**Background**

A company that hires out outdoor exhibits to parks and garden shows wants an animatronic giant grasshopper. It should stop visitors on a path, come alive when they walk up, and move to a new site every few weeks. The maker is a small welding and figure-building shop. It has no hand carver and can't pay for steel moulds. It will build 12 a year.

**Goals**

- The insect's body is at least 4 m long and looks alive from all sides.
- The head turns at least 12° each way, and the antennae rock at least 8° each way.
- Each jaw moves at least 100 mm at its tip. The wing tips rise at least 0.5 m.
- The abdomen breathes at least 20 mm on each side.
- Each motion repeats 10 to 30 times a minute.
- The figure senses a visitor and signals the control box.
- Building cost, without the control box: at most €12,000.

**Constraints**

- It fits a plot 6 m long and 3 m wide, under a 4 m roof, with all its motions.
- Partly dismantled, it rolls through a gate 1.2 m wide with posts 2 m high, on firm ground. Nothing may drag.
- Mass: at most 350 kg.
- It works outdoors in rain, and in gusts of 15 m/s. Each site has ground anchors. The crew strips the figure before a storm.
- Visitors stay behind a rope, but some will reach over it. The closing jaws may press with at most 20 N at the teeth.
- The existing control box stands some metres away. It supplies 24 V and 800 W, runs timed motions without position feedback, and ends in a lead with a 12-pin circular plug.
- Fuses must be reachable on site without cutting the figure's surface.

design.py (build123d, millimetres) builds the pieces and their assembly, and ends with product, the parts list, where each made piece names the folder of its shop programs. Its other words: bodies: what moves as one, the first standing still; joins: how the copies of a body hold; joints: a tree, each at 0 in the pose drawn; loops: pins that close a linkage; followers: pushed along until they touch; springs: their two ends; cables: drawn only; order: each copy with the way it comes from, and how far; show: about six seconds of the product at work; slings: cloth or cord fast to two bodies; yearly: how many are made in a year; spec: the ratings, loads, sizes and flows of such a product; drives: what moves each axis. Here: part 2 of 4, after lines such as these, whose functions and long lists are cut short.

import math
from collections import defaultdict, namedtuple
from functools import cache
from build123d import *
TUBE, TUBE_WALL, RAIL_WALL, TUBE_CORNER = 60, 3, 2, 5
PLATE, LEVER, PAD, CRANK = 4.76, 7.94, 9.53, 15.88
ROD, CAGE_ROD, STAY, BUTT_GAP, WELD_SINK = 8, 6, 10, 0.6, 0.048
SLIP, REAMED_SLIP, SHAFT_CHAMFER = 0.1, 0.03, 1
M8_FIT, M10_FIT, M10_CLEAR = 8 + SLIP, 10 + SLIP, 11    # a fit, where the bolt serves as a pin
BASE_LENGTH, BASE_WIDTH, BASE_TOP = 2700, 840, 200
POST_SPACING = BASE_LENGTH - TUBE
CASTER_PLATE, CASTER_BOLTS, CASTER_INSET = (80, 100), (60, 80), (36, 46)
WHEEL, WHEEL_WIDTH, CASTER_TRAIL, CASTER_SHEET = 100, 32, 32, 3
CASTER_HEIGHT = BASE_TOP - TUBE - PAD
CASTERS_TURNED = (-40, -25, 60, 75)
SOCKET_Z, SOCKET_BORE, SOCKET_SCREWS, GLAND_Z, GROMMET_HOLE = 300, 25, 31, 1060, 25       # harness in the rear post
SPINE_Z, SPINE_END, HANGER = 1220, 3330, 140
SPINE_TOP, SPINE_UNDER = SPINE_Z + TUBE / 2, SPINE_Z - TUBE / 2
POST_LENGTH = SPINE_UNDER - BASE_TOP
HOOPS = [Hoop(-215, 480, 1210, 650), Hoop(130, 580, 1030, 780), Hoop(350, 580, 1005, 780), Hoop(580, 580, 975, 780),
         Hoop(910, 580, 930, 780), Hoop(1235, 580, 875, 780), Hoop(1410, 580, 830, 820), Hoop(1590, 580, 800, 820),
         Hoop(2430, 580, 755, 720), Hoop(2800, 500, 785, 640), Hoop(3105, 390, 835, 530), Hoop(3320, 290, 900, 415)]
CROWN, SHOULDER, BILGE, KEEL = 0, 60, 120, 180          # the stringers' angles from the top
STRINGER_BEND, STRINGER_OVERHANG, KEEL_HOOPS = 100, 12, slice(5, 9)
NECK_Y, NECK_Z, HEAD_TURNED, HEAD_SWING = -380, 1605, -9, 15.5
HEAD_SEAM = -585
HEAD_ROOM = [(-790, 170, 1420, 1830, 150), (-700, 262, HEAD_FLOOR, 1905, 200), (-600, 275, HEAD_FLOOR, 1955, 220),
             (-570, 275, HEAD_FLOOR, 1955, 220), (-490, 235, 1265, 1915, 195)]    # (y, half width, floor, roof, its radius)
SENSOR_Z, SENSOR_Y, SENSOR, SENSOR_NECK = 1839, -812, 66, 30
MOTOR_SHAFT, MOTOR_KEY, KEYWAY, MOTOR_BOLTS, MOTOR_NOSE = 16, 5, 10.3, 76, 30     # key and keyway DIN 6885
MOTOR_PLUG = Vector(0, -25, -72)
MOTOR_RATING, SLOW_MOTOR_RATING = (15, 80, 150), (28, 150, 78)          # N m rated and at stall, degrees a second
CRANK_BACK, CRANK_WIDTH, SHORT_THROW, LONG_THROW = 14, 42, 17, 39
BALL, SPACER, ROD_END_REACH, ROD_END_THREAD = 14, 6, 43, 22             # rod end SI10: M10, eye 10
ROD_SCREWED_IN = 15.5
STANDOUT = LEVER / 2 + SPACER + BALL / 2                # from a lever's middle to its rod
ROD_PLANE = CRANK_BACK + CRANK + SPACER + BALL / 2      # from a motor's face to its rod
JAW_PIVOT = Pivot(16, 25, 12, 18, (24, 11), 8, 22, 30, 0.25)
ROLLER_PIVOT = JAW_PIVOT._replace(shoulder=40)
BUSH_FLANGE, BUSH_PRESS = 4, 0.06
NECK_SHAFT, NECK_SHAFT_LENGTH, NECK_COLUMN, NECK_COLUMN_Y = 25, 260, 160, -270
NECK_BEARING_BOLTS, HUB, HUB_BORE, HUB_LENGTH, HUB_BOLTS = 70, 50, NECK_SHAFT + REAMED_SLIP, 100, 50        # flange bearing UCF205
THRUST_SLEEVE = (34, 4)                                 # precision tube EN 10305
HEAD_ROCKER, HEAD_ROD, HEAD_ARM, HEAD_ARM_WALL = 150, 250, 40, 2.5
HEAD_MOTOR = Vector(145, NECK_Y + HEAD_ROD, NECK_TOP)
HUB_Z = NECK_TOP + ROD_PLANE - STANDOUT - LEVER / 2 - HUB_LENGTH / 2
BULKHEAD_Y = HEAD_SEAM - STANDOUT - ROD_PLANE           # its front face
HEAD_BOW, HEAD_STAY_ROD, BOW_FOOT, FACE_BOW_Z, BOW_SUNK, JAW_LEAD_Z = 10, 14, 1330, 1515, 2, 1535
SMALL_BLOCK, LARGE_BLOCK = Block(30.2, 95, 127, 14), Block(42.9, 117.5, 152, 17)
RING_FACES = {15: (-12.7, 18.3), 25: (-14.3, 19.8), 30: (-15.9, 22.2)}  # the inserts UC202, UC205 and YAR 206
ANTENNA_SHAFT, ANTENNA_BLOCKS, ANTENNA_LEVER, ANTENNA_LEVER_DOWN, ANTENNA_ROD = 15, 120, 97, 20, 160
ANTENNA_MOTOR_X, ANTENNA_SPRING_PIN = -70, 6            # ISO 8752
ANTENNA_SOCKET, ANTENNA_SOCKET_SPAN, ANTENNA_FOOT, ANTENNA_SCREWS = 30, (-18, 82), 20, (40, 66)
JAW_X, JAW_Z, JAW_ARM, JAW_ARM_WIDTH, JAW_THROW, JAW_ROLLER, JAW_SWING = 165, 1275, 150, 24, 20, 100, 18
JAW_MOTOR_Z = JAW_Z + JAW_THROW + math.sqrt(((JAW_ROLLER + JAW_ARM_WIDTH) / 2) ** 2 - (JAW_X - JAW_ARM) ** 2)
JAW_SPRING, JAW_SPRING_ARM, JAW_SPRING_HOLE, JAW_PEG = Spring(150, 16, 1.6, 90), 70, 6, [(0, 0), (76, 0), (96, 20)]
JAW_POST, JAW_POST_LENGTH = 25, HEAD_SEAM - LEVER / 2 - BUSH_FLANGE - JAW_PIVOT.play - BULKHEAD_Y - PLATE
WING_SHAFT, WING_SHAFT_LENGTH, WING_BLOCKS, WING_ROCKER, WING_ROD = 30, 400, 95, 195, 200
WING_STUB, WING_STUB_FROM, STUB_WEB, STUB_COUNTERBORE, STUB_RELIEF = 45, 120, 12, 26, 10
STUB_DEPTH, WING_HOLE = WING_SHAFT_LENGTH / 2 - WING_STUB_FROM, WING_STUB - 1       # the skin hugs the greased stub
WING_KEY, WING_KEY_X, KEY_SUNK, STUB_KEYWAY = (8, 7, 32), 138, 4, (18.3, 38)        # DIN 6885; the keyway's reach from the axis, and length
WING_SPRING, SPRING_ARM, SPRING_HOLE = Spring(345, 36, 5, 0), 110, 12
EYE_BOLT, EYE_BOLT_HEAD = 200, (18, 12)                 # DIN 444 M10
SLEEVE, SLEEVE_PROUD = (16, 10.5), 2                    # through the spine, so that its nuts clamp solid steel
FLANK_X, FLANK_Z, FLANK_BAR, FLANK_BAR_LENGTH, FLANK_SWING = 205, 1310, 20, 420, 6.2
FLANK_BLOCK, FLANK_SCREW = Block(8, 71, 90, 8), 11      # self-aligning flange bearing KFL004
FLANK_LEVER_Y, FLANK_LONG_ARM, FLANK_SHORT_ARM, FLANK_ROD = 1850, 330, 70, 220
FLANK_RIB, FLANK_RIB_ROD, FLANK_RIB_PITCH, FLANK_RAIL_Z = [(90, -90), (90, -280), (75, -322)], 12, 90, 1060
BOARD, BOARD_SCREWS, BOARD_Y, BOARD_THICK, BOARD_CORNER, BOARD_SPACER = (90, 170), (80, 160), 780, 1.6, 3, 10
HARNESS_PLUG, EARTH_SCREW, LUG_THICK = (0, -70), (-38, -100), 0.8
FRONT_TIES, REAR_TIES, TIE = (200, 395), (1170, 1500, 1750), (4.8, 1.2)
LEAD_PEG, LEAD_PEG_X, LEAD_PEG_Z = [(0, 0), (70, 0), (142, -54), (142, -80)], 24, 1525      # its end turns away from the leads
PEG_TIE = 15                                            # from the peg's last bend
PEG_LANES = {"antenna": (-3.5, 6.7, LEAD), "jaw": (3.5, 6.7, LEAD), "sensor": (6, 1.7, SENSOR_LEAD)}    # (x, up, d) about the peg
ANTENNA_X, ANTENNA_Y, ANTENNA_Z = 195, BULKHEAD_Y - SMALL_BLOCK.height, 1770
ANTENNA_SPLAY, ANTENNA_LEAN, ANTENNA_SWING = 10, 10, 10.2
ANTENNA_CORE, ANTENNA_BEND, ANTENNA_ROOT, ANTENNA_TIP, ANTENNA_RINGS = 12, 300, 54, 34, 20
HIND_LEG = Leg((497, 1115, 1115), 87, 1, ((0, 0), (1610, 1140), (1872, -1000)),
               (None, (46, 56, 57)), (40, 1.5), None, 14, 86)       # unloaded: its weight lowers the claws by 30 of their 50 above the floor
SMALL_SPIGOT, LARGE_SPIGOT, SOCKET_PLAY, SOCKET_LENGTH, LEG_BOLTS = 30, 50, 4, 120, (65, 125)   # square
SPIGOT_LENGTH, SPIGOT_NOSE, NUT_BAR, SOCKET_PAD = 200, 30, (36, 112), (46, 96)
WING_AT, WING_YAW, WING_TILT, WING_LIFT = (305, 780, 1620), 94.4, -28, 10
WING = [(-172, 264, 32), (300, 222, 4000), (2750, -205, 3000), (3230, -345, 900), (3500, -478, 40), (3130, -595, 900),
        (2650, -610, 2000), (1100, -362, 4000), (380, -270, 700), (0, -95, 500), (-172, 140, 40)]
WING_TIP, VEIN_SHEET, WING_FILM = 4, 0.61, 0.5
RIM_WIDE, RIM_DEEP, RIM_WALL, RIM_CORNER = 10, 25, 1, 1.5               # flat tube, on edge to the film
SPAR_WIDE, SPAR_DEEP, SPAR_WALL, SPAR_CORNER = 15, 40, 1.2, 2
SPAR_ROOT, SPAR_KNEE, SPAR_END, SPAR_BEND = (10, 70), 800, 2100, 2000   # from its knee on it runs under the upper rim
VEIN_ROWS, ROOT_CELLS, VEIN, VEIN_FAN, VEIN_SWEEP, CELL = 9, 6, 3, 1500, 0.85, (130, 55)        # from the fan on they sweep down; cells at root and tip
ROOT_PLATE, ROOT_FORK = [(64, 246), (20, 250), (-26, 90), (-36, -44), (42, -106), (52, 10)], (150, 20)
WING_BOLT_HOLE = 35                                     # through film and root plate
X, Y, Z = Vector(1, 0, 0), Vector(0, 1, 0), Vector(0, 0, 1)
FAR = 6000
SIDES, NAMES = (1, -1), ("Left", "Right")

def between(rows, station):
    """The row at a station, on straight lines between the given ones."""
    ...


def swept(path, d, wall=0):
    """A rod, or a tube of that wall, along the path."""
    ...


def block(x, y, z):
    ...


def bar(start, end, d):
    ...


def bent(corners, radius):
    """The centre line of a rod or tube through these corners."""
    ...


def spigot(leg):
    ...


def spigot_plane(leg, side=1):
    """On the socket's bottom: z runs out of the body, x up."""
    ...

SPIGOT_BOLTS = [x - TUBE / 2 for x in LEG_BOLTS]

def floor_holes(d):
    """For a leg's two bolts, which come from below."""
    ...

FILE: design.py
# ==== Wings, in their own plane: x along, y up
def wing_place(side):
    return Pos(side * WING_AT[0], *WING_AT[1:]) * Rot(0, 0, 90 + side * (WING_YAW - 90)) * Rot(90 + side * WING_TILT, 0, 0)


def wing_lines():
    """The rim's centre line in two lengths, which meet in the root edge and just under the tip."""
    corners, radii = [Vector(corner[:2]) for corner in WING], [corner[2] for corner in WING]
    root, tip = (corners[0] + corners[-1]) / 2, (corners[WING_TIP] + corners[WING_TIP + 1]) / 2
    return bent([root, *corners[:WING_TIP + 1], tip], radii[:WING_TIP + 1]), bent([tip, *corners[WING_TIP + 1:], root], radii[WING_TIP + 1:])


def wing_outline():
    with BuildSketch() as outline:
        Polygon(*(corner[:2] for corner in reversed(WING)), align=None)
        for x, y, radius in WING:
            fillet(outline.vertices().sort_by_distance((x, y, 0))[0], radius)
    return outline.sketch


def flat_tube(line, wide, deep, wall, corner):
    with BuildPart() as tube:
        with BuildSketch(Plane(line @ 0, Z, line % 0)):
            RectangleRounded(deep, wide, corner)
            RectangleRounded(deep - 2 * wall, wide - 2 * wall, corner - wall, mode=Mode.SUBTRACT)
        sweep(path=line)
    return tube.part


def make_wing_rim(length):
    return flat_tube(wing_lines()[length], RIM_WIDE, RIM_DEEP, RIM_WALL, RIM_CORNER)


def spar_line():
    start, way = Vector(WING[1][:2]), (Vector(WING[2][:2]) - Vector(WING[1][:2])).normalized()
    under = start + way.cross(Z) * (RIM_WIDE + SPAR_WIDE) / 2
    return bent([Vector(SPAR_ROOT), *(under + way * (x - under.X) / way.X for x in (SPAR_KNEE, SPAR_END))], SPAR_BEND)


def make_wing_spar():
    return flat_tube(spar_line(), SPAR_WIDE, SPAR_DEEP, SPAR_WALL, SPAR_CORNER)


def on_wing_axis(height):
    """Where the shaft's line passes the layer so far outside the wing's plane."""
    way = Plane(wing_place(1)).to_local_coords(Vector(WING_AT) + X)
    return way.X * height / way.Z, way.Y * height / way.Z


def clipped(corners, margin):
    """The part of a convex outline in which margin(point) isn't negative."""
    kept = []
    for a, b in zip(corners, corners[1:] + corners[:1]):
        if margin(a) >= 0:
            kept.append(a)
        if margin(a) * margin(b) < 0:
            kept.append(a + (b - a) * margin(a) / (margin(a) - margin(b)))
    return kept


def wing_cells():
    """The windows between the long veins; beyond the root the cross veins are staggered, and stand closer toward the tip."""
    points = [tuple(line @ (k / 200))[:2] for line in wing_lines() for k in range(200)]
    tip = points.index(max(points))
    top, low = ([p for p in half if p[0] > WING[0][0] + 3] for half in (points[:tip], points[:tip:-1]))
    first, last = WING[0][0] + 14, points[tip][0] - 50

    def vein(row, x):
        """y is the share of the wing's width, from its upper edge."""
        return Vector(x, row / VEIN_ROWS + VEIN_SWEEP * (max(x - VEIN_FAN, 0) / (last - VEIN_FAN)) ** 2)

    def window(cell):
        cell = clipped(clipped(cell, lambda p: p.Y), lambda p: 1 - p.Y)
        inside = corners = [Vector(p.X, (between(top, p.X)[1] - 4) * (1 - p.Y) + (between(low, p.X)[1] + 4) * p.Y) for p in cell]
        for a, b in zip(corners, corners[1:] + corners[:1]):
            inside = clipped(inside, lambda p: (b - a).cross(p - a).Z - (b - a).length * VEIN / 2)
        return [a for a, b in zip(inside, inside[1:] + inside[:1]) if (b - a).length > VEIN]

    cells = []
    for row in range(-VEIN_ROWS, VEIN_ROWS):
        ribs = [first + CELL[0] * k for k in (*range(ROOT_CELLS), ROOT_CELLS - row % 2 / 2)]
        while ribs[-1] < last - 1.5 * CELL[1]:
            ribs.append(ribs[-1] + between(list(zip((first, last), CELL)), ribs[-1])[1])
        cells += [window([vein(row, a), vein(row + 1, a), vein(row + 1, b), vein(row, b)]) for a, b in zip(ribs, [*ribs[1:], last])]
    faces = [Face(Wire.make_polygon(cell)) for cell in cells if cell[2:]]
    return [face for face in faces if face.area > VEIN * face.outer_wire().length / 2]


def make_wing_veins():
    with BuildPart() as veins:
        with BuildSketch():
            add(wing_outline())
            add(wing_cells(), mode=Mode.SUBTRACT)
            with Locations(on_wing_axis(RIM_DEEP / 2)):
                Circle(WING_BOLT_HOLE / 2 + 2 * VEIN)
                Circle(WING_BOLT_HOLE / 2, mode=Mode.SUBTRACT)
        extrude(amount=VEIN_SHEET)
    return veins.part


def make_wing_film():
    with BuildPart() as film:
        with BuildSketch():
            add(wing_outline())
            with Locations(on_wing_axis(RIM_DEEP / 2)):
                Circle(WING_BOLT_HOLE / 2, mode=Mode.SUBTRACT)
        extrude(amount=WING_FILM)
    return film.part


def make_wing_root_plate():
    """It joins the stub to both rims; the spar is welded in its fork."""
    start, way, (long, wide), half = spar_line() @ 0, spar_line() % 0, ROOT_FORK, SPAR_WIDE / 2
    prong = [(long, half + wide / 2), (long, half), (-5, half)]
    fork = [*((x, -y) for x, y in prong), *reversed(prong), (55, half + wide)]
    return cut_plate([*ROOT_PLATE, *(start + way * x + Z.cross(way) * y for x, y in fork)], LEVER, [(*on_wing_axis(-(RIM_DEEP + LEVER) / 2), WING_BOLT_HOLE)], 4)


WING_NORMAL = Plane(wing_place(1)).z_dir
STUB_MITRE = WING_NORMAL.get_angle(X)
STUB_LENGTH = WING_AT[0] - WING_STUB_FROM - (RIM_DEEP / 2 + LEVER) / WING_NORMAL.X
KEY_SIDE = Vector(0, WING_NORMAL.Y, WING_NORMAL.Z).normalized()


def make_wing_stub():
    """The shaft's end bottoms on its web; a cross hole takes the keyway's chips."""
    reach, length = STUB_KEYWAY
    with BuildPart() as stub:
        Cylinder(WING_STUB / 2, STUB_LENGTH + 20, align=(Align.CENTER, Align.CENTER, Align.MIN))
        split(bisect_by=Plane((0, 0, STUB_LENGTH)).rotated((0, STUB_MITRE, 0)), keep=Keep.BOTTOM)
        with Locations(Rot(180, 0, 0)):
            CounterSinkHole((WING_SHAFT + REAMED_SLIP) / 2, WING_SHAFT / 2 + 1, STUB_DEPTH, 90)
        Hole(M10_CLEAR / 2)
        add(bar(Z * (STUB_DEPTH + STUB_WEB), Z * FAR, STUB_COUNTERBORE), mode=Mode.SUBTRACT)
        Box(reach, WING_KEY[0], length, align=(Align.MIN, Align.CENTER, Align.MIN), mode=Mode.SUBTRACT)
        add(bar(Z * length, Z * length + X * WING_STUB, STUB_RELIEF), mode=Mode.SUBTRACT)
    return stub.part


# ==== Steelwork: bars stand along z from 0, plates lie on z = 0
def cross_holes(heights, d, way=X):
    return [bar(Z * z - way * 60, Z * z + way * 60, d) for z in heights]


def make_box_tube(length, size=TUBE, wall=TUBE_WALL):
    with BuildPart() as tube:
        with BuildSketch():
            RectangleRounded(size, size, TUBE_CORNER)
            RectangleRounded(size - 2 * wall, size - 2 * wall, TUBE_CORNER - wall, mode=Mode.SUBTRACT)
        extrude(amount=length)
    return tube.part


def make_base_tube(length, wall):
    """Mitred at both ends; the long side is +x."""
    with BuildPart() as tube:
        add(make_box_tube(length, TUBE, wall))
        split(bisect_by=Plane((0, 0, TUBE / 2), z_dir=(1, 0, 1)))
        split(bisect_by=Plane((0, 0, length - TUBE / 2), z_dir=(1, 0, -1)))
    return tube.part


SOCKET_SCREW_PLACES = [(x * SOCKET_SCREWS / 2, SOCKET_Z + z * SOCKET_SCREWS / 2) for x in SIDES for z in SIDES]


def make_rear_post():
    with BuildPart() as post:
        add(make_box_tube(POST_LENGTH))
        with BuildSketch(Plane.XZ):
            with Locations((0, SOCKET_Z - BASE_TOP)):
                Circle(SOCKET_BORE / 2)
                with GridLocations(SOCKET_SCREWS, SOCKET_SCREWS, 2, 2):
                    Circle(1.5)
        extrude(amount=-TUBE, mode=Mode.SUBTRACT)
        with BuildSketch(Plane.XZ):
            with Locations((0, GLAND_Z - BASE_TOP)):
                Circle(GROMMET_HOLE / 2)
        extrude(amount=TUBE, mode=Mode.SUBTRACT)
    return post.part


def make_spine():
    """The hole takes the sleeve of the spring's eye bolt."""
    with BuildPart() as spine:
        add(make_box_tube(SPINE_END + TUBE / 2))
        add(bar((SPRING_FOOT.X, -TUBE, SPRING_FOOT.Y + TUBE / 2), (SPRING_FOOT.X, TUBE, SPRING_FOOT.Y + TUBE / 2), SLEEVE[0]), mode=Mode.SUBTRACT)
    return spine.part


def make_rod(length, d=ROD):
    with BuildPart() as rod:
        Cylinder(d / 2, length, align=(Align.CENTER, Align.CENTER, Align.MIN))
    return rod.part


def make_pipe(length, d, wall):
    with BuildPart() as pipe:
        with BuildSketch():
            Circle(d / 2)
            Circle(d / 2 - wall, mode=Mode.SUBTRACT)
        extrude(amount=length)
    return pipe.part


def socket_size(leg):
    return spigot(leg) + SOCKET_PLAY + 2 * TUBE_WALL


def make_leg_socket(leg):
    """Wide enough for any stock and its seam: the bolts draw the spigot flat on its floor."""
    with BuildPart() as socket:
        add(make_box_tube(SOCKET_LENGTH, socket_size(leg)))
        add(floor_holes(M10_CLEAR), mode=Mode.SUBTRACT)
    return socket.part


def make_socket_pad():
    (width, length), middle = SOCKET_PAD, sum(SPIGOT_BOLTS) / 2
    return cut_plate(oblong(middle - length / 2, middle + length / 2, -width / 2, width / 2), LEVER, [(z, 0, M10_CLEAR) for z in SPIGOT_BOLTS])


def hoop_line(hoop):
    """From the middle of one side round to it again; the ends are butt-welded."""
    radius, rise = (hoop.width - CAGE_ROD) / 2, (hoop.height - hoop.width) / 2
    with BuildLine() as line:
        Line((radius, BUTT_GAP / 2), (radius, rise))
        CenterArc((0, rise), radius, 0, 180)
        Line((-radius, rise), (-radius, -rise))
        CenterArc((0, -rise), radius, 180, 180)
        Line((radius, -rise), (radius, -BUTT_GAP / 2))
    return line.wire()


def make_bent_rod(line, d=ROD):
    with BuildPart() as rod:
        add(swept(line, d))
    return rod.part


def hoop_place(hoop):
    return Plane((0, hoop.y, hoop.low + hoop.height / 2), X, -Y).location


def stay_height(hoop):
    """The first hoop hangs under the neck's beam; the others' stays lie on the spine."""
    return NECK_Z - (TUBE + STAY) / 2 if hoop.y < 0 else SPINE_TOP + STAY / 2


def stay_length(hoop):
    into_arch = abs(stay_height(hoop) - hoop.low - hoop.height / 2) + STAY / 2 - (hoop.height - hoop.width) / 2
    return round(2 * math.sqrt((hoop.width / 2 - CAGE_ROD) ** 2 - max(into_arch, 0) ** 2), 1)


@cache
def stringer_line(angle):
    """So many degrees from the top; each corner is let down until the rod lies on its hoop."""
    hoops = HOOPS[KEEL_HOOPS] if angle == KEEL else HOOPS
    out = turn(Z, Axis.Y, angle)
    corners = [Vector(0, h.y, h.low + (h.height - h.width / 2 if out.Z > 0 else h.width / 2)) + out * (h.width + CAGE_ROD) / 2 for h in hoops]
    for _ in range(4):
        ends = [end + (end - near).normalized() * STRINGER_OVERHANG for end, near in (corners[:2], corners[:-3:-1])]
        line = bent([ends[0], *corners[1:-1], ends[1]], STRINGER_BEND)
        corners = [corner + out * (CAGE_ROD - WELD_SINK - line.distance_to(hoop_place(h) * hoop_line(h))) for corner, h in zip(corners, hoops)]
    return line


def head_bow_line():
    _, half, _, roof, radius = HEAD_ROOM[2]
    inset = HEAD_BOW / 2 - BOW_SUNK
    return bent([(half - inset, BOW_FOOT), (half - inset, roof - inset), (inset - half, roof - inset), (inset - half, BOW_FOOT)], radius - inset)


HEAD_STAY = 2 * (HEAD_ROOM[2][1] + BOW_SUNK - HEAD_BOW)


def face_bow_line():
    inset = ROD / 2 - BOW_SUNK
    bow, corner = Vector((HEAD_STAY + HEAD_BOW) / 2, HEAD_SEAM), Vector(HEAD_ROOM[1][1] - inset, HEAD_ROOM[1][0])
    left = [bow + (corner - bow).normalized() * HEAD_BOW / 2, corner, Vector(HEAD_ROOM[0][1] - inset, HEAD_ROOM[0][0] + inset)]
    return bent([*left, *(Vector(-p.X, p.Y) for p in reversed(left))], 40)


def flank_rib_line():
    """Two ribs in one loop, so that no rod's end works in the foam."""
    corners = [Vector(FLANK_RIB[0]).normalized() * FLANK_BAR / 2, *(Vector(corner) for corner in FLANK_RIB)]
    return bent([corner + Z * way * FLANK_RIB_PITCH / 2 for way in SIDES for corner in corners[::way]], 30)


def make_hoop(hoop):
    return make_bent_rod(hoop_line(hoop), CAGE_ROD)


def make_stay(hoop):
    return make_rod(stay_length(hoop), STAY)


def make_stringer(angle):
    return make_bent_rod(stringer_line(angle), CAGE_ROD)


def make_head_bow():
    return make_bent_rod(head_bow_line(), HEAD_BOW)


def make_face_bow():
    return make_bent_rod(face_bow_line())


def make_flank_rib():
    return make_bent_rod(flank_rib_line(), FLANK_RIB_ROD)


def cut_plate(outline, thickness, holes=(), corner=8):
    """A flat plate with rounded corners and holes (x, y, d)."""
    with BuildPart() as plate:
        with BuildSketch() as sketch:
            Polygon(*outline, align=None)
            fillet(sketch.vertices(), corner)
            for x, y, d in holes:
                with Locations((x, y)):
                    Circle(d / 2, mode=Mode.SUBTRACT)
        extrude(amount=thickness, dir=Z)
    return plate.part


def oblong(x0, x1, y0, y1):
    return [(x0, y0), (x1, y0), (x1, y1), (x0, y1)]


def grid(dx, dy, d, centre=(0, 0)):
    return [(centre[0] + i * dx / 2, centre[1] + j * dy / 2, d) for i in SIDES for j in SIDES]


def motor_screws(x=0, y=0, turned=0):
    return [(x + MOTOR_BOLTS / 2 * math.cos(a), y + MOTOR_BOLTS / 2 * math.sin(a)) for a in (math.radians(turned + 30 + 120 * k) for k in range(3))]


def motor_holes(x=0, y=0, turned=0):
    return [(x, y, MOTOR_NOSE + 1), *((*at, 9) for at in motor_screws(x, y, turned))]


def make_caster_pad():
    w, h = CASTER_PLATE
    return cut_plate(oblong(-w / 2, w / 2, -h / 2, h / 2), PAD, grid(*CASTER_BOLTS, 8))


def make_neck_plate():
    return cut_plate(oblong(-52, 52, -52, NECK_COLUMN_Y - NECK_Y + 38), LEVER, [(0, 0, THRUST_SLEEVE[0] + 4), *grid(NECK_BEARING_BOLTS, NECK_BEARING_BOLTS, 11)])


def make_head_motor_plate():
    """In the motor's frame; its tongue closes the mast."""
    beam, mast = HEAD_MOTOR.X, -HEAD_MOTOR.Y
    return cut_plate([(-60, -56), (60, -56), (60, beam - 36), (mast + 36, beam - 36), (mast + 36, beam + 36), (-60, beam + 36)], PLATE, motor_holes())


def make_antenna_motor_plate():
    return cut_plate(oblong(-56, 60, ANTENNA_MOTOR.Y - BULKHEAD_Y, 56), PLATE, motor_holes(), 4)


def make_wing_motor_plate():
    tower = WING_AT[1] - WING_MOTOR.Y
    return cut_plate([(-58, -58), (tower + 20, -110), (tower + 20, 110), (-58, 58)], PLATE, motor_holes())


def make_flank_motor_plate():
    return cut_plate([(-58, 58), (-58, -58), (-34, FLANK_MOTOR.Z - SPINE_UNDER), (34, FLANK_MOTOR.Z - SPINE_UNDER), (58, -58), (58, 58)], PLATE, motor_holes(), 4)


def make_bulkhead():
    """Seen from behind, x to the left, y down: the plate in the head that carries jaws, antennae and their motors."""
    half = [(80, 1320), (125, 1256), (190, 1256), (190, 1310), (84, 1470), (84, 1640), (145, 1700), (145, 1838), (95, 1838), (45, 1700)]
    blocks = [(x, -z, 11) for x, z, _ in grid(2 * ANTENNA_BLOCKS, SMALL_BLOCK.bolts, 11, (0, ANTENNA_Z))]
    holes = [*motor_holes(0, -JAW_MOTOR_Z), *blocks, (0, -HUB_Z, 12), (0, -JAW_LEAD_Z, GROMMET_HOLE), (0, -1462, 90)]
    return cut_plate([(x, -z) for x, z in half] + [(-x, -z) for x, z in reversed(half)], PLATE, holes)


def make_wing_deck():
    return cut_plate(oblong(-WING_BLOCKS - 24, WING_BLOCKS + 24, -78, 78), LEVER, [(0, 0, 12), *grid(2 * WING_BLOCKS, LARGE_BLOCK.bolts, 13)])


def make_flank_yoke():
    rise, end = FLANK_Z - SPINE_TOP, FLANK_X + FLANK_BLOCK.length / 2 + 3
    half = [(34, -rise), (end, -14), (end, 14), (end - FLANK_BLOCK.length - 10, 14), (34, -10)]
    screws = [(side * FLANK_X + way * FLANK_BLOCK.bolts / 2, 0, 8) for side in SIDES for way in SIDES]
    return cut_plate(half + [(-x, y) for x, y in reversed(half)], LEVER, screws)


def make_board_plate():
    return cut_plate(oblong(-BOARD[0] / 2 - 3, BOARD[0] / 2 + 3, EARTH_SCREW[1] - 10, BOARD[1] / 2 + 3), PLATE, [*grid(*BOARD_SCREWS, 3), (*EARTH_SCREW, 4)])


def make_junction_board():
    return cut_plate(oblong(-BOARD[0] / 2, BOARD[0] / 2, -BOARD[1] / 2, BOARD[1] / 2), BOARD_THICK, grid(*BOARD_SCREWS, 3.2), BOARD_CORNER)


def make_lever(bore, pins, eyes=()):
    """Welded on its shaft at the origin and tapered to its end, with holes along x for rod ends' bolts and a spring."""
    hub, end, reach = bore / 2 + 13, 14, max(pins)
    flank = turn(Y, Axis.Z, -math.degrees(math.asin((hub - end) / reach)))
    edge = [flank * hub, X * reach + flank * end]
    with BuildPart() as lever:
        with BuildSketch():
            Circle(hub)
            with Locations((reach, 0)):
                Circle(end)
            Polygon(*((p.X, -p.Y) for p in edge), *((p.X, p.Y) for p in reversed(edge)), align=None)
            if min(pins) < 0:
                SlotCenterPoint((min(pins) / 2, 0), (0, 0), 2 * end)
            Circle(bore / 2 + 0.1, mode=Mode.SUBTRACT)
            for x, d in [*((x, M10_FIT) for x in pins), *((x, SPRING_HOLE) for x in eyes)]:
                with Locations((x, 0)):
                    Circle(d / 2, mode=Mode.SUBTRACT)
        extrude(amount=LEVER)
    return lever.part


def make_antenna_lever():
    return make_lever(ANTENNA_SHAFT, [ANTENNA_LEVER])


def make_wing_rocker():
    return make_lever(WING_SHAFT, [WING_ROCKER], [SPRING_ARM])


def make_flank_lever():
    return make_lever(FLANK_BAR, [FLANK_LONG_ARM, FLANK_SHORT_ARM, -FLANK_SHORT_ARM])


def make_head_rocker():
    """Its two horns meet the neck's column at 19 degrees, should the rod fail."""
    outline = [(-32, -32), (32, -32), (HEAD_ROCKER + 15, -14), (HEAD_ROCKER + 15, 14), (84, 30), (84, 97), (63, 97), (62, 32),
               (-62, 32), (-63, 97), (-84, 97), (-84, 10)]
    return cut_plate(outline, LEVER, [(0, 0, NECK_SHAFT + 2), (HEAD_ROCKER, 0, M10_FIT)], 5)


def crank_blank(throw):
    with BuildPart() as blank:
        with BuildSketch():
            with Locations((-throw / 2, 0)):
                SlotCenterToCenter(throw, CRANK_WIDTH)
        extrude(amount=CRANK)
    return blank.part


def make_crank(throw, pin=10):
    """Keyed at +x, with an M6 set screw over the key; the pin's tapped hole is at -x."""
    with BuildPart() as crank:
        add(crank_blank(throw))
        with BuildSketch():
            Circle(MOTOR_SHAFT / 2)
            Rectangle(KEYWAY, MOTOR_KEY, align=(Align.MIN, Align.CENTER))
            with Locations((-throw, 0)):
                Circle(pin / 2)
        extrude(amount=CRANK, mode=Mode.SUBTRACT)
        add(bar((0, 0, CRANK / 2), (CRANK_WIDTH, 0, CRANK / 2), 6), mode=Mode.SUBTRACT)
    return crank.part


def make_shaft(d, length, holes=(), hole=M8_FIT, way=X):
    with BuildPart() as shaft:
        Cylinder(d / 2, length, align=(Align.CENTER, Align.CENTER, Align.MIN))
        chamfer(shaft.edges().filter_by(GeomType.CIRCLE), SHAFT_CHAMFER)
        add(cross_holes(holes, hole, way), mode=Mode.SUBTRACT)
    return shaft.part


NECK_SHAFT_HOLES = [HUB_Z - NECK_Z + (NECK_SHAFT_LENGTH + side * HUB_BOLTS) / 2 for side in SIDES]
WING_KEY_SEATS = [Plane((WING_SHAFT / 2 - KEY_SUNK, 0, WING_SHAFT_LENGTH / 2 + side * WING_KEY_X), Z, X) for side in SIDES]
ANTENNA_SHAFT_LENGTH = 2 * ANTENNA_X + ANTENNA_SOCKET
ANTENNA_SHAFT_HOLES = [ANTENNA_SHAFT_LENGTH / 2 + side * ANTENNA_X for side in SIDES]


def make_neck_shaft():
    return make_shaft(NECK_SHAFT, NECK_SHAFT_LENGTH, NECK_SHAFT_HOLES)


def make_wing_key():
    with BuildPart() as key:
        with BuildSketch():
            SlotOverall(WING_KEY[2], WING_KEY[0])
        extrude(amount=WING_KEY[1])
    return key.part


def make_wing_shaft():
    with BuildPart() as shaft:
        Cylinder(WING_SHAFT / 2, WING_SHAFT_LENGTH, align=(Align.CENTER, Align.CENTER, Align.MIN))
        chamfer(shaft.edges().filter_by(GeomType.CIRCLE), SHAFT_CHAMFER)
        add([seat * make_wing_key() for seat in WING_KEY_SEATS], mode=Mode.SUBTRACT)
        add(tapped_hole((0, 0, 0), Z, 10) + tapped_hole(Z * WING_SHAFT_LENGTH, -Z, 10), mode=Mode.SUBTRACT)
    return shaft.part


def make_antenna_shaft():
    return make_shaft(ANTENNA_SHAFT, ANTENNA_SHAFT_LENGTH, ANTENNA_SHAFT_HOLES, ANTENNA_SPRING_PIN)


TAPPED = {10: (1.5, 8.5, 22, 28), 12: (1.75, 10.2, 22, 29)}     # blind holes: pitch, drill, depth of thread and of hole


def tapped_hole(at, way, d):
    """The thread, and the drilled hole that runs on under it to its point."""
    at, (_, core, threaded, drilled) = Vector(at), TAPPED[d]
    point = Solid.make_cone(core / 2, 0, core / 2 / math.tan(math.radians(59)), Plane(at + way * drilled, z_dir=way))
    return [bar(at, at + way * threaded, d), bar(at, at + way * drilled, core), point]


def make_jaw_post():
    with BuildPart() as post:
        Cylinder(JAW_POST / 2, JAW_POST_LENGTH, align=(Align.CENTER, Align.CENTER, Align.MIN))
        add(tapped_hole((0, 0, JAW_POST_LENGTH), -Z, JAW_PIVOT.thread), mode=Mode.SUBTRACT)
    return post.part


def make_neck_hub():
    with BuildPart() as hub:
        Box(HUB, HUB, HUB_LENGTH)
        with Locations((0, 0, HUB_LENGTH / 2)):
            CounterSinkHole(HUB_BORE / 2, NECK_SHAFT / 2 + 1, counter_sink_angle=90)
        add(cross_holes([side * HUB_BOLTS / 2 for side in SIDES], M8_FIT), mode=Mode.SUBTRACT)
    return hub.part


def socket_shaft_way(side):
    return turn(X, Axis.Y, -side * ANTENNA_SPLAY)


@cache
def make_antenna_socket(side):
    """The shaft passes at a slant, so the antenna leans outward; set screws from behind clamp the core."""
    with BuildPart() as socket:
        with BuildSketch(Plane.XY.offset(ANTENNA_SOCKET_SPAN[0])):
            Rectangle(ANTENNA_SOCKET, ANTENNA_SOCKET)
        extrude(amount=ANTENNA_SOCKET_SPAN[1] - ANTENNA_SOCKET_SPAN[0])
        with Locations((0, 0, ANTENNA_SOCKET_SPAN[1])):
            CounterSinkHole((ANTENNA_CORE + SLIP) / 2, ANTENNA_CORE / 2 + 1, ANTENNA_SOCKET_SPAN[1] - ANTENNA_FOOT, 90)
        add(cross_holes([0], ANTENNA_SHAFT + REAMED_SLIP, socket_shaft_way(side)), mode=Mode.SUBTRACT)
        add(cross_holes([0], ANTENNA_SPRING_PIN, Y), mode=Mode.SUBTRACT)
        add([bar((0, 0, z), (0, ANTENNA_SOCKET, z), 6) for z in ANTENNA_SCREWS], mode=Mode.SUBTRACT)
    return socket.part


def turned_ring(outside, bore, length):
    with BuildPart() as ring:
        Cylinder(outside / 2, length, align=(Align.CENTER, Align.CENTER, Align.MIN))
        chamfer(ring.edges().filter_by(GeomType.CIRCLE).sort_by(Axis.Z)[-1], 0.5)
        Hole(bore / 2)
    return ring.part


SPACER_SIZE, ROLLER_BORE = (15, 10.2), ROLLER_PIVOT.pin + 0.2


def make_spine_sleeve():
    return turned_ring(*SLEEVE, TUBE + 2 * SLEEVE_PROUD)


def make_spacer(length):
    return turned_ring(*SPACER_SIZE, length)


def bush_length(pivot):
    return pivot.shoulder - 2 * pivot.play


def make_jaw_roller():
    return turned_ring(JAW_ROLLER, ROLLER_BORE, bush_length(ROLLER_PIVOT))


def jaw_peg_line():
    return bent(JAW_PEG, 2 * ROD)


def lead_peg_line():
    return bent(LEAD_PEG, 2 * ROD)


def make_bush(pivot):
    """Pressing it in takes up half of its bore's clearance."""
    with BuildPart() as bush:
        Cylinder(pivot.collar / 2, BUSH_FLANGE, align=(Align.CENTER, Align.CENTER, Align.MIN))
        Cylinder((pivot.seat + BUSH_PRESS) / 2, bush_length(pivot), align=(Align.CENTER, Align.CENTER, Align.MIN))
        chamfer(bush.edges().filter_by(GeomType.CIRCLE).sort_by(Axis.Z)[-1], 0.5)
        Hole((pivot.pin + SLIP) / 2)
    return bush.part


# ==== Bought parts
HEXAGON = {8: (13, 5.3, 6.8, 9.2), 10: (16, 6.4, 8.4, 11.4), 12: (18, 7.5, 10.8, 14.5)}     # flats, head, nut, lock nut
THIN_NUT, PAN_HEAD, M4_PAN_HEAD = 5, (5.6, 2.4), (8, 3.1)


def turned(*outline):
    """A solid of revolution about z through (radius, z) corners."""
    with BuildPart() as part:
        with BuildSketch(Plane.XZ):
            Polygon(*outline, align=None)
        revolve(axis=Axis.Z)
    return part.part


@cache
def make_bolt(d, length):
    with BuildPart() as bolt:
        with BuildSketch():
            RegularPolygon(HEXAGON[d][0] / 2, 6, major_radius=False)
        extrude(amount=HEXAGON[d][1])
        Cylinder(d / 2, length, align=(Align.CENTER, Align.CENTER, Align.MAX))
    return bolt.part


@cache
def make_nut(d, thin=False):
    flats, _, height, overall = HEXAGON[d]
    with BuildPart() as nut:
        with BuildSketch():
            RegularPolygon(flats / 2, 6, major_radius=False)
        extrude(amount=THIN_NUT if thin else height)
        if not thin:
            Cylinder(flats * 0.46, overall, align=(Align.CENTER, Align.CENTER, Align.MIN))
        Hole(d / 2)
    return nut.part


@cache
def make_screw(d, length, head=(0, 0)):
    """A set screw or threaded rod; with a head (diameter, height), a pan head screw."""
    with BuildPart() as screw:
        Cylinder(d / 2, length, align=(Align.CENTER, Align.CENTER, Align.MAX))
        if head[0]:
            Cylinder(head[0] / 2, head[1], align=(Align.CENTER, Align.CENTER, Align.MIN))
    return screw.part


def make_shoulder_screw(pivot):
    (head, high), pin, end = pivot.head, pivot.pin / 2 - 0.02, -pivot.shoulder - pivot.thread_length
    with BuildPart() as screw:
        add(turned((0, high), (head / 2, high), (head / 2, 0), (pin, 0), (pin, -pivot.shoulder), (pivot.thread / 2, -pivot.shoulder), (pivot.thread / 2, end), (0, end)))
        with BuildSketch(Plane.XY.offset(high)):
            RegularPolygon(pivot.key / 2, 6, major_radius=False)
        extrude(amount=-0.6 * high, mode=Mode.SUBTRACT)
    return screw.part


def make_eye_bolt():
    """Its eye at the origin, about x."""
    head, thick = EYE_BOLT_HEAD
    with BuildPart() as eye:
        Cylinder(head / 2, thick, rotation=(0, 90, 0))
        Cylinder(5, EYE_BOLT, align=(Align.CENTER, Align.CENTER, Align.MAX))
        Cylinder(5, thick, rotation=(0, 90, 0), mode=Mode.SUBTRACT)
    return eye.part


def make_rod_end():
    """Its eye at the origin, about z; the shank points to +x."""
    with BuildPart() as end:
        Cylinder(14, 10.5)
        add([bar((12, 0, 0), (ROD_END_REACH, 0, 0), 15), bar((ROD_END_REACH - 7, 0, 0), (ROD_END_REACH, 0, 0), 18)])
        Sphere(9.55, mode=Mode.SUBTRACT)
        add(bar((ROD_END_REACH - ROD_END_THREAD, 0, 0), (ROD_END_REACH, 0, 0), 10), mode=Mode.SUBTRACT)
    return end.part


def make_rod_end_ball():
    with BuildPart() as ball:
        Sphere(9.5)
        Box(30, 30, BALL, mode=Mode.INTERSECT)
        Hole(5.01)
    return ball.part


def make_gearmotor():
    """Mounting face on z = 0, the motor's can toward +x."""
    with BuildPart() as case:
        add(turned((0, -58), (42, -58), (50, -50), (50, -8), (MOTOR_NOSE / 2, -8), (MOTOR_NOSE / 2, 10), (0, 10)))
        add([bar((-48, 36, -40), (45, 36, -40), 44), bar((45, 36, -40), (180, 36, -40), 70), bar((180, 36, -40), (190, 36, -40), 30)])
        with Locations(*motor_screws()):
            Cylinder(9, 8, align=(Align.CENTER, Align.CENTER, Align.MAX))
        with Locations(MOTOR_PLUG):
            Box(26, 16, 16, align=(Align.CENTER, Align.CENTER, Align.MIN))
        add([bar((x, y, 0), (x, y, -16), 8) for x, y in motor_screws()], mode=Mode.SUBTRACT)
        add(turned((0, -30.1), (14.1, -30.1), (14.1, -19.9), (8.05, -19.9), (8.05, 11), (0, 11)), mode=Mode.SUBTRACT)
    return case.part


def make_gearmotor_shaft():
    end = CRANK_BACK + CRANK - 0.5
    with BuildPart() as shaft:
        add(turned((0, -30), (14, -30), (14, -20), (7.99, -20), (7.99, 10.5), (11, 10.5), (11, CRANK_BACK), (7.99, CRANK_BACK), (7.99, end - 1), (7, end), (0, end)))
        add(block((5, 10), (-2.49, 2.49), (CRANK_BACK, end - 1)))
    return shaft.part


RING_SCREW = 14         # from a housed bearing's middle to its set screw


def bearing_room(bore):
    r = bore / 2
    return turned((0, -20), (r + 6.1, -20), (r + 6.1, -4.1), (r + 10.1, -4.1), (r + 10.1, 4.1), (r + 6.1, 4.1), (r + 6.1, 20), (0, 20))

@cache
def make_bearing_ring(bore):      # one of its two set screws is drawn
    r, (back, front) = bore / 2, RING_FACES[bore]
    with BuildPart() as ring:
        add(turned((r + 0.01, back), (r + 6, back), (r + 6, -4), (r + 10, -4), (r + 10, 4), (r + 6, 4), (r + 6, front), (r + 0.01, front)))
        add(bar((0, 0, RING_SCREW), (r + 7, 0, RING_SCREW), 6), mode=Mode.SUBTRACT)
    return ring.part


def make_pillow_block(bore, size, hole=12):
    """The shaft along z through the origin; the foot lies toward -x."""
    with BuildPart() as housing:
        Cylinder(size.height - 1, 20)
        with Locations((-size.height, 0, 0)):
            Box(size.foot, size.length, 38, align=(Align.MIN, Align.CENTER, Align.CENTER))
            Box(size.height - 4, 64, 18, align=(Align.MIN, Align.CENTER, Align.CENTER))
        add(bearing_room(bore), mode=Mode.SUBTRACT)
        add([bar((-size.height, side * size.bolts / 2, 0), (0, side * size.bolts / 2, 0), hole) for side in SIDES], mode=Mode.SUBTRACT)
    return housing.part


FLANGE_BEARING, FLANGE_FOOT = 16, 14        # from its face to the ring's middle, and under its bolts
LOWER_RING_TOP = NECK_Z - NECK_COLUMN / 2 - LEVER - FLANGE_BEARING - RING_FACES[NECK_SHAFT][0]
THRUST_SLEEVE_LENGTH = HUB_Z - HUB_LENGTH / 2 - LOWER_RING_TOP


def make_thrust_sleeve():
    """The head's hub stands on it, and it on the lower bearing's inner ring."""
    return make_pipe(THRUST_SLEEVE_LENGTH, *THRUST_SLEEVE)


def make_flange_bearing():
    with BuildPart() as housing:
        with BuildSketch(Plane.XY.offset(-FLANGE_BEARING)):
            RectangleRounded(95, 95, 12)
            with GridLocations(NECK_BEARING_BOLTS, NECK_BEARING_BOLTS, 2, 2):
                Circle(6, mode=Mode.SUBTRACT)
        extrude(amount=FLANGE_FOOT)
        Cylinder(34, 20)
        add(bearing_room(NECK_SHAFT), mode=Mode.SUBTRACT)
    return housing.part


def make_flank_bearing():
    """Its face lies toward -z."""
    with BuildPart() as housing:
        with BuildSketch(Plane.XY.offset(-FLANK_BLOCK.height)):
            SlotOverall(FLANK_BLOCK.length, 22)
            with GridLocations(FLANK_BLOCK.bolts, 0, 2, 1):
                Circle(5, mode=Mode.SUBTRACT)
        extrude(amount=FLANK_BLOCK.foot)
        Cylinder(25, 2 * FLANK_BLOCK.height)
        add(turned((0, -9), (15.1, -9), (15.1, -3.1), (18.1, -3.1), (18.1, 3.1), (15.1, 3.1), (15.1, 9), (0, 9)), mode=Mode.SUBTRACT)
    return housing.part


def make_flank_bearing_ring():      # one of its two set screws is drawn
    r = FLANK_BAR / 2 + 0.01
    with BuildPart() as ring:
        add(turned((r, -6), (15, -6), (15, -3), (18, -3), (18, 3), (15, 3), (15, 15), (r, 15)))
        add(bar((0, 0, FLANK_SCREW), (16, 0, FLANK_SCREW), 5), mode=Mode.SUBTRACT)
    return ring.part


def make_spring(size):
    """Between the middles of its hooks' wires, along z from 0."""
    mean = (size.coil - size.wire) / 2
    with BuildPart() as spring:
        with BuildSketch(Plane.XY.offset(2 * mean)):
            Circle(size.coil / 2)
            Circle(size.coil / 2 - size.wire, mode=Mode.SUBTRACT)
        extrude(amount=size.length - 4 * mean)
        for z, way, twist in ((0, 1, 0), (size.length, -1, size.twist)):
            with BuildLine(Plane.XZ, mode=Mode.PRIVATE) as hook:
                Line((mean, z + way * (2 * mean + 4)), (mean, z + way * mean))
                ThreePointArc((mean, z + way * mean), (0, z), (-mean, z + way * mean))
            add(swept(hook.wire(), size.wire - 0.2).rotate(Axis.Z, twist))
    return spring.part


def make_spring_pin():      # without its slot
    return make_pipe(ANTENNA_SOCKET, ANTENNA_SPRING_PIN + 0.04, 1.2)


def make_caster_plate():
    with BuildPart() as plate:
        with BuildSketch():
            RectangleRounded(*CASTER_PLATE, 8)
            with GridLocations(*CASTER_BOLTS, 2, 2):
                Circle(4.4, mode=Mode.SUBTRACT)
        extrude(amount=-CASTER_SHEET)
        add(turned((0, -1), (30, -1), (30, -11), (8, -11), (8, -18.2), (16, -18.2), (16, -22), (0, -22)))
    return plate.part


AXLE_DOWN = CASTER_HEIGHT - WHEEL / 2


def make_caster_fork():
    with BuildPart() as fork:
        add(turned((8.1, -11.1), (31, -11.1), (31, -18.1), (8.1, -18.1)))
        for side in SIDES:
            with BuildSketch(Plane.XZ.offset(side * (WHEEL_WIDTH / 2 + 3))):
                Polygon((-20, -17), (CASTER_TRAIL - 12, -AXLE_DOWN - 6), (CASTER_TRAIL + 13, -AXLE_DOWN - 2), (21, -17), align=None)
                with Locations((CASTER_TRAIL, -AXLE_DOWN)):
                    Circle(14)
            extrude(amount=CASTER_SHEET, dir=(0, -side, 0))
        add(bar((CASTER_TRAIL, -WHEEL_WIDTH / 2 - 10, -AXLE_DOWN), (CASTER_TRAIL, WHEEL_WIDTH / 2 + 10, -AXLE_DOWN), 12))
        with BuildSketch(Plane.XZ):     # the brake's pedal, released
            Polygon((24, -15), (24, -19), (38, -28), (90, -28), (90, -25), (39, -25), align=None)
        extrude(amount=WHEEL_WIDTH / 2, both=True)
    return fork.part


def make_caster_wheel():
    r, w = WHEEL / 2, WHEEL_WIDTH / 2
    half = [(6.05, w + 2.8), (13, w + 2.8), (15, w - 7), (r - 18, w - 7), (r - 15, w), (r - 5, w), (r, w - 7)]
    return turned(*((x, -z) for x, z in half), *reversed(half))


def make_sensor():
    """The dark dome looks along z."""
    with BuildPart() as sensor:
        Sphere(SENSOR / 2, arc_size1=0, align=None)
        Cylinder(SENSOR_NECK / 2, 45, align=(Align.CENTER, Align.CENTER, Align.MAX))
    return sensor.part


def make_main_socket():
    with BuildPart() as socket:
        with BuildSketch():
            RectangleRounded(40, 40, 4)
            with GridLocations(SOCKET_SCREWS, SOCKET_SCREWS, 2, 2):
                Circle(1.7, mode=Mode.SUBTRACT)
        extrude(amount=3)
        add(turned((0, -14), (12.3, -14), (12.3, 0), (15, 0), (15, 18), (12, 18), (12, 6), (0, 6)))
    return socket.part


def make_grommet(wall):
    return turned((8, 3), (15, 3), (15, 0), (GROMMET_HOLE / 2, 0), (GROMMET_HOLE / 2, -wall), (15, -wall), (15, -wall - 3), (8, -wall - 3))


def make_earth_lug():
    with BuildPart() as lug:
        with BuildSketch():
            Circle(4)
            Rectangle(4, 10, align=(Align.CENTER, Align.MAX))
            Circle(2.15, mode=Mode.SUBTRACT)
        extrude(amount=LUG_THICK)
        add(bar((0, -7, 2.3), (0, -17, 2.3), 4.5))
    return lug.part


def tie_band(corners, radius):
    """Drawn tight at this radius round the corners; its lock stands on top."""
    with BuildPart() as tie:
        for grown, mode in ((radius + TIE[1], Mode.ADD), (radius, Mode.SUBTRACT)):
            with BuildSketch():
                Polygon(*corners, align=None)
                offset(amount=grown)
            extrude(amount=TIE[0], mode=mode)
        with Locations((0, max(y for _, y in corners) + radius, TIE[0] / 2)):
            Box(8, 6, 8, align=(Align.CENTER, Align.MIN, Align.CENTER))
    return tie.part


def bulge(x, y, d, radius):
    """The corner at which a tie of this radius bears on a cable."""
    return math.copysign(abs(x) + d / 2 - radius, x), y


def make_cable_tie(*cables):
    """Round the spine or mast and the cables (x, z, d) beside it, in the spine's section."""
    inner = TUBE / 2 - TUBE_CORNER
    bulges = [bulge(x, z - SPINE_Z, d, TUBE_CORNER) for x, z, d in cables]
    corners = sorted([*((x * inner, z * inner) for x in SIDES for z in SIDES), *bulges], key=lambda p: math.atan2(p[1], p[0]))
    return tie_band(corners, TUBE_CORNER)


def make_head_cable_tie():
    return tie_band([(0, 0), *(bulge(*lane, ROD / 2) for lane in reversed(PEG_LANES.values()))], ROD / 2)


def make_board_spacer():
    return turned((1.6, 0), (3.5, 0), (3.5, BOARD_SPACER), (1.6, BOARD_SPACER))


# ==== Where the linkages' pins lie, with the head straight
def turn(point, axis, degrees):
    return Vector(point).rotate(axis, degrees)


HEAD_POSE = Pos(0, NECK_Y, 0) * Rot(0, 0, HEAD_TURNED) * Pos(0, -NECK_Y, 0)
ANTENNA_LEVER_WAY = turn(-Y, Axis.X, ANTENNA_LEVER_DOWN)
ANTENNA_PIN = Vector(ANTENNA_MOTOR_X + ROD_PLANE, ANTENNA_Y, ANTENNA_Z) + ANTENNA_LEVER_WAY * ANTENNA_LEVER
ANTENNA_MOTOR = ANTENNA_PIN - X * ROD_PLANE + turn(-Z, Axis.X, ANTENNA_LEVER_DOWN) * ANTENNA_ROD - ANTENNA_LEVER_WAY * 1.5
WING_AXIS, DECK_TOP = Vector(0, *WING_AT[1:]), WING_AT[2] - LARGE_BLOCK.height
WING_ROCKER_WAY = turn(-Y, Axis.X, -WING_LIFT / 2)
WING_PIN = Vector(TUBE / 2 + PLATE - ROD_PLANE, *WING_AT[1:]) + WING_ROCKER_WAY * WING_ROCKER
WING_MOTOR = WING_PIN + X * ROD_PLANE - Z * (WING_ROD + SHORT_THROW)
SPRING_HEAD = Vector(WING_PIN.X + STANDOUT, *WING_AT[1:]) + WING_ROCKER_WAY * SPRING_ARM
SPRING_TOP = SPRING_HEAD - Z * (SPRING_HOLE / 2 - WING_SPRING.wire / 2 - 0.45)       # the hooks lie in their holes
SPRING_ENDS = (SPRING_TOP - Z * WING_SPRING.length, SPRING_TOP)
SPRING_FOOT = SPRING_ENDS[0] - Z * 1.1
JAW_SPRING_ENDS = [[Vector(side * (JAW_X - JAW_SPRING_ARM), HEAD_SEAM, JAW_Z + 0.95 + z) for z in (0, JAW_SPRING.length)] for side in SIDES]
FLANK_PIN = Vector(FLANK_X, FLANK_LEVER_Y + STANDOUT, FLANK_Z - FLANK_LONG_ARM)
FLANK_MOTOR = FLANK_PIN + Y * ROD_PLANE - X * (FLANK_ROD - SHORT_THROW)
MAIN_SOCKET, GROMMET = Vector(0, POST_SPACING + TUBE / 2, SOCKET_Z), Vector(0, POST_SPACING - TUBE / 2, GLAND_Z)
BOARD_PLACE = Pos(0, BOARD_Y, SPINE_UNDER - PLATE - BOARD_SPACER) * Rot(180, 0, 0)
EARTH_PLACE = BOARD_PLACE * Pos(*EARTH_SCREW, -BOARD_SPACER)
LEAD_PEG_PLACE = Plane((LEAD_PEG_X, BULKHEAD_Y + PLATE, LEAD_PEG_Z), Y, X).location
PEG_TIE_PLACE = LEAD_PEG_PLACE * Plane(LEAD_PEG[2], Z, Vector(LEAD_PEG[1]) - LEAD_PEG[2]).offset(PEG_TIE).location


# ==== Layout: where each copy stands, how it is joined, and when it goes in
PLACES, BODIES, JOINS, JOINTS, LOOPS, DRIVES, ORDER = defaultdict(list), defaultdict(list, frame=[]), [], [], [], [], []
PLUGS, BENCHES, FOLLOWERS, SPRINGS, SLINGS = {}, [ORDER], [], [], []
IN_HEAD = ("head", "antennae", "antenna crank", "antenna rod", "jaw crank", "jaw roller", "left mandible", "right mandible")
OUT, CRANKS = 500, {SHORT_THROW: "Short crank", LONG_THROW: "Long crank", JAW_THROW: "Jaw crank"}


def pose(body):
    """What belongs to the head is laid out looking straight ahead, and then turned with it."""
    return HEAD_POSE if body in IN_HEAD else Location()


def point(at, body):
    return [round(v, 4) for v in (pose(body) * Pos(at)).position]


def direction(way, body):
    return [round(v, 6) for v in (pose(body) * Pos(way)).position - pose(body).position]


def frame(origin, z_dir, x_dir=None):
    return Plane(origin=origin, x_dir=x_dir, z_dir=z_dir).location


def copy(piece, place, body="frame"):
    PLACES[piece].append(pose(body) * place)
    BODIES[body].append(name := f"{piece}-{len(PLACES[piece])}")
    return name


def put(names, path=(), body="frame", **how):
    """A step of the assembly; path: the straight moves that take it out again."""
    moves = [path] if isinstance(path, Vector) else path
    way = {"path": [direction(move, body) for move in moves]} if moves else {}
    BENCHES[-1].append({"put": [names] if isinstance(names, str) else names, **way, **how})


def fit(piece, place, path=(), body="frame", **joins):
    """One copy, put in and joined: weld=[...], glue=[...]."""
    name = copy(piece, place, body)
    put(name, path, body)
    for kind, others in joins.items():
        JOINS.extend([name, other, kind] for other in ([others] if isinstance(others, str) else others))
    return name


def overmould(piece, place, core, body="frame"):
    """Foam that is poured round the core in its mould."""
    JOINS.append([name := copy(piece, place, body), core, "overmould"])
    put(name, in_place="poured")
    return name


def cable_tie(piece, place, carrier, body="frame"):
    JOINS.append([name := copy(piece, place, body), carrier, "tie"])
    put(name, in_place="tied")


def begin():
    BENCHES.append([])


def finish(group, path, body="frame"):
    """What was built aside since begin() goes in as one."""
    done = BENCHES.pop()
    BENCHES[-1].append({"group": group, "steps": done})
    put("@" + group, path, body)


def hinge(name, on, at, axis, **more):
    JOINTS.append({"name": name, "type": "hinge", "on": on, "moves": name, "at": point(at, name), "axis": direction(axis, name), **more})


def bolt(d, length, at, up, body="frame", grip=None, then=(), nut_then=None):
    """A bolt whose head bears at this point, with a lock nut behind the grip, or with threadlocker in a tapped hole."""
    fit(f"Bolt M{d}x{length}", frame(at, up), [up * (length + 2), *then], body)
    if grip:
        fit(f"Lock nut M{d}", frame(at - up * grip, -up), [-up * (length - grip + 2), *(then if nut_then is None else nut_then)], body)


def housed_bearing(piece, at, axis, x_dir, bodies, path, screw_way):
    put([copy(piece, frame(at, axis, x_dir), bodies[0]), copy(piece + " ring", frame(at, axis, screw_way), bodies[1])], path, bodies[0])


def lock_bearing(bore, at, axis, way, body, then=()):
    fit("Set screw M6x6", frame(at + axis * RING_SCREW + way * (bore / 2 + 6), way), [way * 20, *then], body)


def crank_pin(centre, throw, pin, rod, axis, branch=1):
    """Where the crank's pin stands when the rod reaches the lever's pin."""
    reach = (pin - centre).length
    toward = (pin - centre) / reach
    ahead = (throw ** 2 - rod ** 2 + reach ** 2) / (2 * reach)
    return centre + toward * ahead + axis.cross(toward) * branch * math.sqrt(max(throw ** 2 - ahead ** 2, 0))


def connecting_rod(body, ends, axis, on, path):
    """Two rod ends on a threaded rod, locked by thin nuts; each ball belongs to what it is bolted to."""
    middle, way = (ends[0] + ends[1]) / 2, (ends[1] - ends[0]).normalized()
    length = 5 * round(((ends[1] - ends[0]).length - 2 * (ROD_END_REACH - ROD_SCREWED_IN)) / 5)
    begin()
    fit(f"Threaded rod M10x{length}", frame(middle + way * length / 2, way), (), body)
    for at, inward, carrier in zip(ends, (way, -way), on):
        fit("Thin nut M10", frame(at + inward * ROD_END_REACH, inward), -inward * 25, body)
        ball = copy("Rod end ball", pose(carrier).inverse() * pose(body) * frame(at, axis), carrier)
        put([copy("Rod end", frame(at, axis, inward), body), ball], -inward * 25, body)
    finish(body, path, body)
    hinge(body, on[0], ends[0], axis)       # the rod ends are ball joints that work in one plane
    LOOPS.append({"between": [body, on[1]], "at": point(ends[1], body), "axis": direction(axis, body)})


def lever_pin(at, axis, body, then):
    """Bolts a rod end to a lever that lies behind it."""
    fit("Spacer", frame(at - axis * (BALL / 2 + SPACER), axis), then, body)
    bolt(10, 40, at + axis * BALL / 2, axis, body, BALL + SPACER + LEVER, then)


def crank_bolt(pin, axis, body, then, bolt_then=None):
    fit("Spacer", frame(pin - axis * (BALL / 2 + SPACER), axis), then, body)
    bolt(10, 35, pin + axis * BALL / 2, axis, body, then=bolt_then or then)


def gearmotor(name, on, at, axis, can, throw, pin, behind, out, piece="Gearmotor", rating=MOTOR_RATING):
    """The motor behind its plate, and the crank on its shaft, turned toward its pin."""
    body, place = f"{name} crank", frame(at, axis, can)
    key = (at + axis * ROD_PLANE - pin).normalized()
    parts = [copy(piece, place, on), copy(piece + " shaft", frame(at, axis, key), body)]
    put(parts, [-axis * 32, *behind], on)
    for x, y in motor_screws():
        bolt(8, 16, (place * Pos(x, y, PLATE)).position, axis, on, then=out)
    fit(CRANKS[throw], frame(at + axis * CRANK_BACK, axis, key), [axis * 18, *out], body)
    fit("Set screw M6x10", frame(at + axis * (CRANK_BACK + CRANK / 2) + key * 20, key), [key * 14, axis * 10, *out], body)
    hinge(body, on, at, axis)
    # It has no brake: the worm locks itself
    DRIVES.append({"joint": body, "by": parts, "rated": rating[0], "peak": rating[1], "speed": rating[2], "brake": True})
    PLUGS[name] = (on, (place * Pos(MOTOR_PLUG)).position, axis)


CASTERS = [Vector(side * (BASE_WIDTH / 2 - CASTER_INSET[0]), y, CASTER_HEIGHT)
           for y in (CASTER_INSET[1] - TUBE / 2, POST_SPACING + TUBE / 2 - CASTER_INSET[1]) for side in SIDES]


def lay_out_stand():
    """MIG-welded, and painted with the skeleton."""
    middle = BASE_TOP - TUBE / 2
    ends = [fit("Base end", frame((-BASE_WIDTH / 2, 0, middle), X, -Y))]
    rails = [fit("Base rail", frame((side * (BASE_WIDTH - TUBE) / 2, -TUBE / 2, middle), Y, X * side), X * side * 100, weld=ends) for side in SIDES]
    ends.append(fit("Base end", frame((-BASE_WIDTH / 2, POST_SPACING, middle), X, Y), Y * 100, weld=rails))
    for k, at in enumerate(CASTERS):
        fit("Caster pad", Pos(at), -Z * 50, weld=[rails[k % 2], ends[k // 2]])
    for piece, y, end in zip(("Front post", "Rear post"), (0, POST_SPACING), ends):
        fit(piece, Pos(0, y, BASE_TOP), Z * 50, weld=end)


def lay_out_stand_fittings():
    """Four braked swivel casters. Outdoors the base rails are strapped to the site's ground anchors."""
    for k, (at, turned_by) in enumerate(zip(CASTERS, CASTERS_TURNED), 1):
        swivel = Pos(at) * Rot(0, 0, turned_by)
        axle = swivel * Pos(CASTER_TRAIL, 0, -AXLE_DOWN) * Rot(90, 0, 0)
        put([copy("Caster plate", Pos(at)), copy("Caster fork", swivel, f"caster {k}"), copy("Caster wheel", axle, f"wheel {k}")], -Z * 150)
        for x, y, _ in grid(*CASTER_BOLTS, 8):
            bolt(8, 12, at + (x, y, -CASTER_SHEET), -Z)
        hinge(f"caster {k}", "frame", at - Z * 15, Z)
        hinge(f"wheel {k}", f"caster {k}", axle.position, Plane(axle).z_dir)
    fit("Main socket", frame(MAIN_SOCKET, Y, X), Y * 50)
    for x, z in SOCKET_SCREW_PLACES:
        fit("Screw M3x8", frame((x, MAIN_SOCKET.Y + 3, z), Y), Y * 40)
    fit("Grommet", frame(GROMMET, -Y), -Y * 30, snap="Rear post-1")


def socket_underside(leg, side):
    """Where the heads of a leg's bolts bear, under the socket's bottom."""
    return spigot_plane(leg, side).origin - Z * (spigot(leg) / 2 + TUBE_WALL + (LEVER if leg == HIND_LEG else 0))
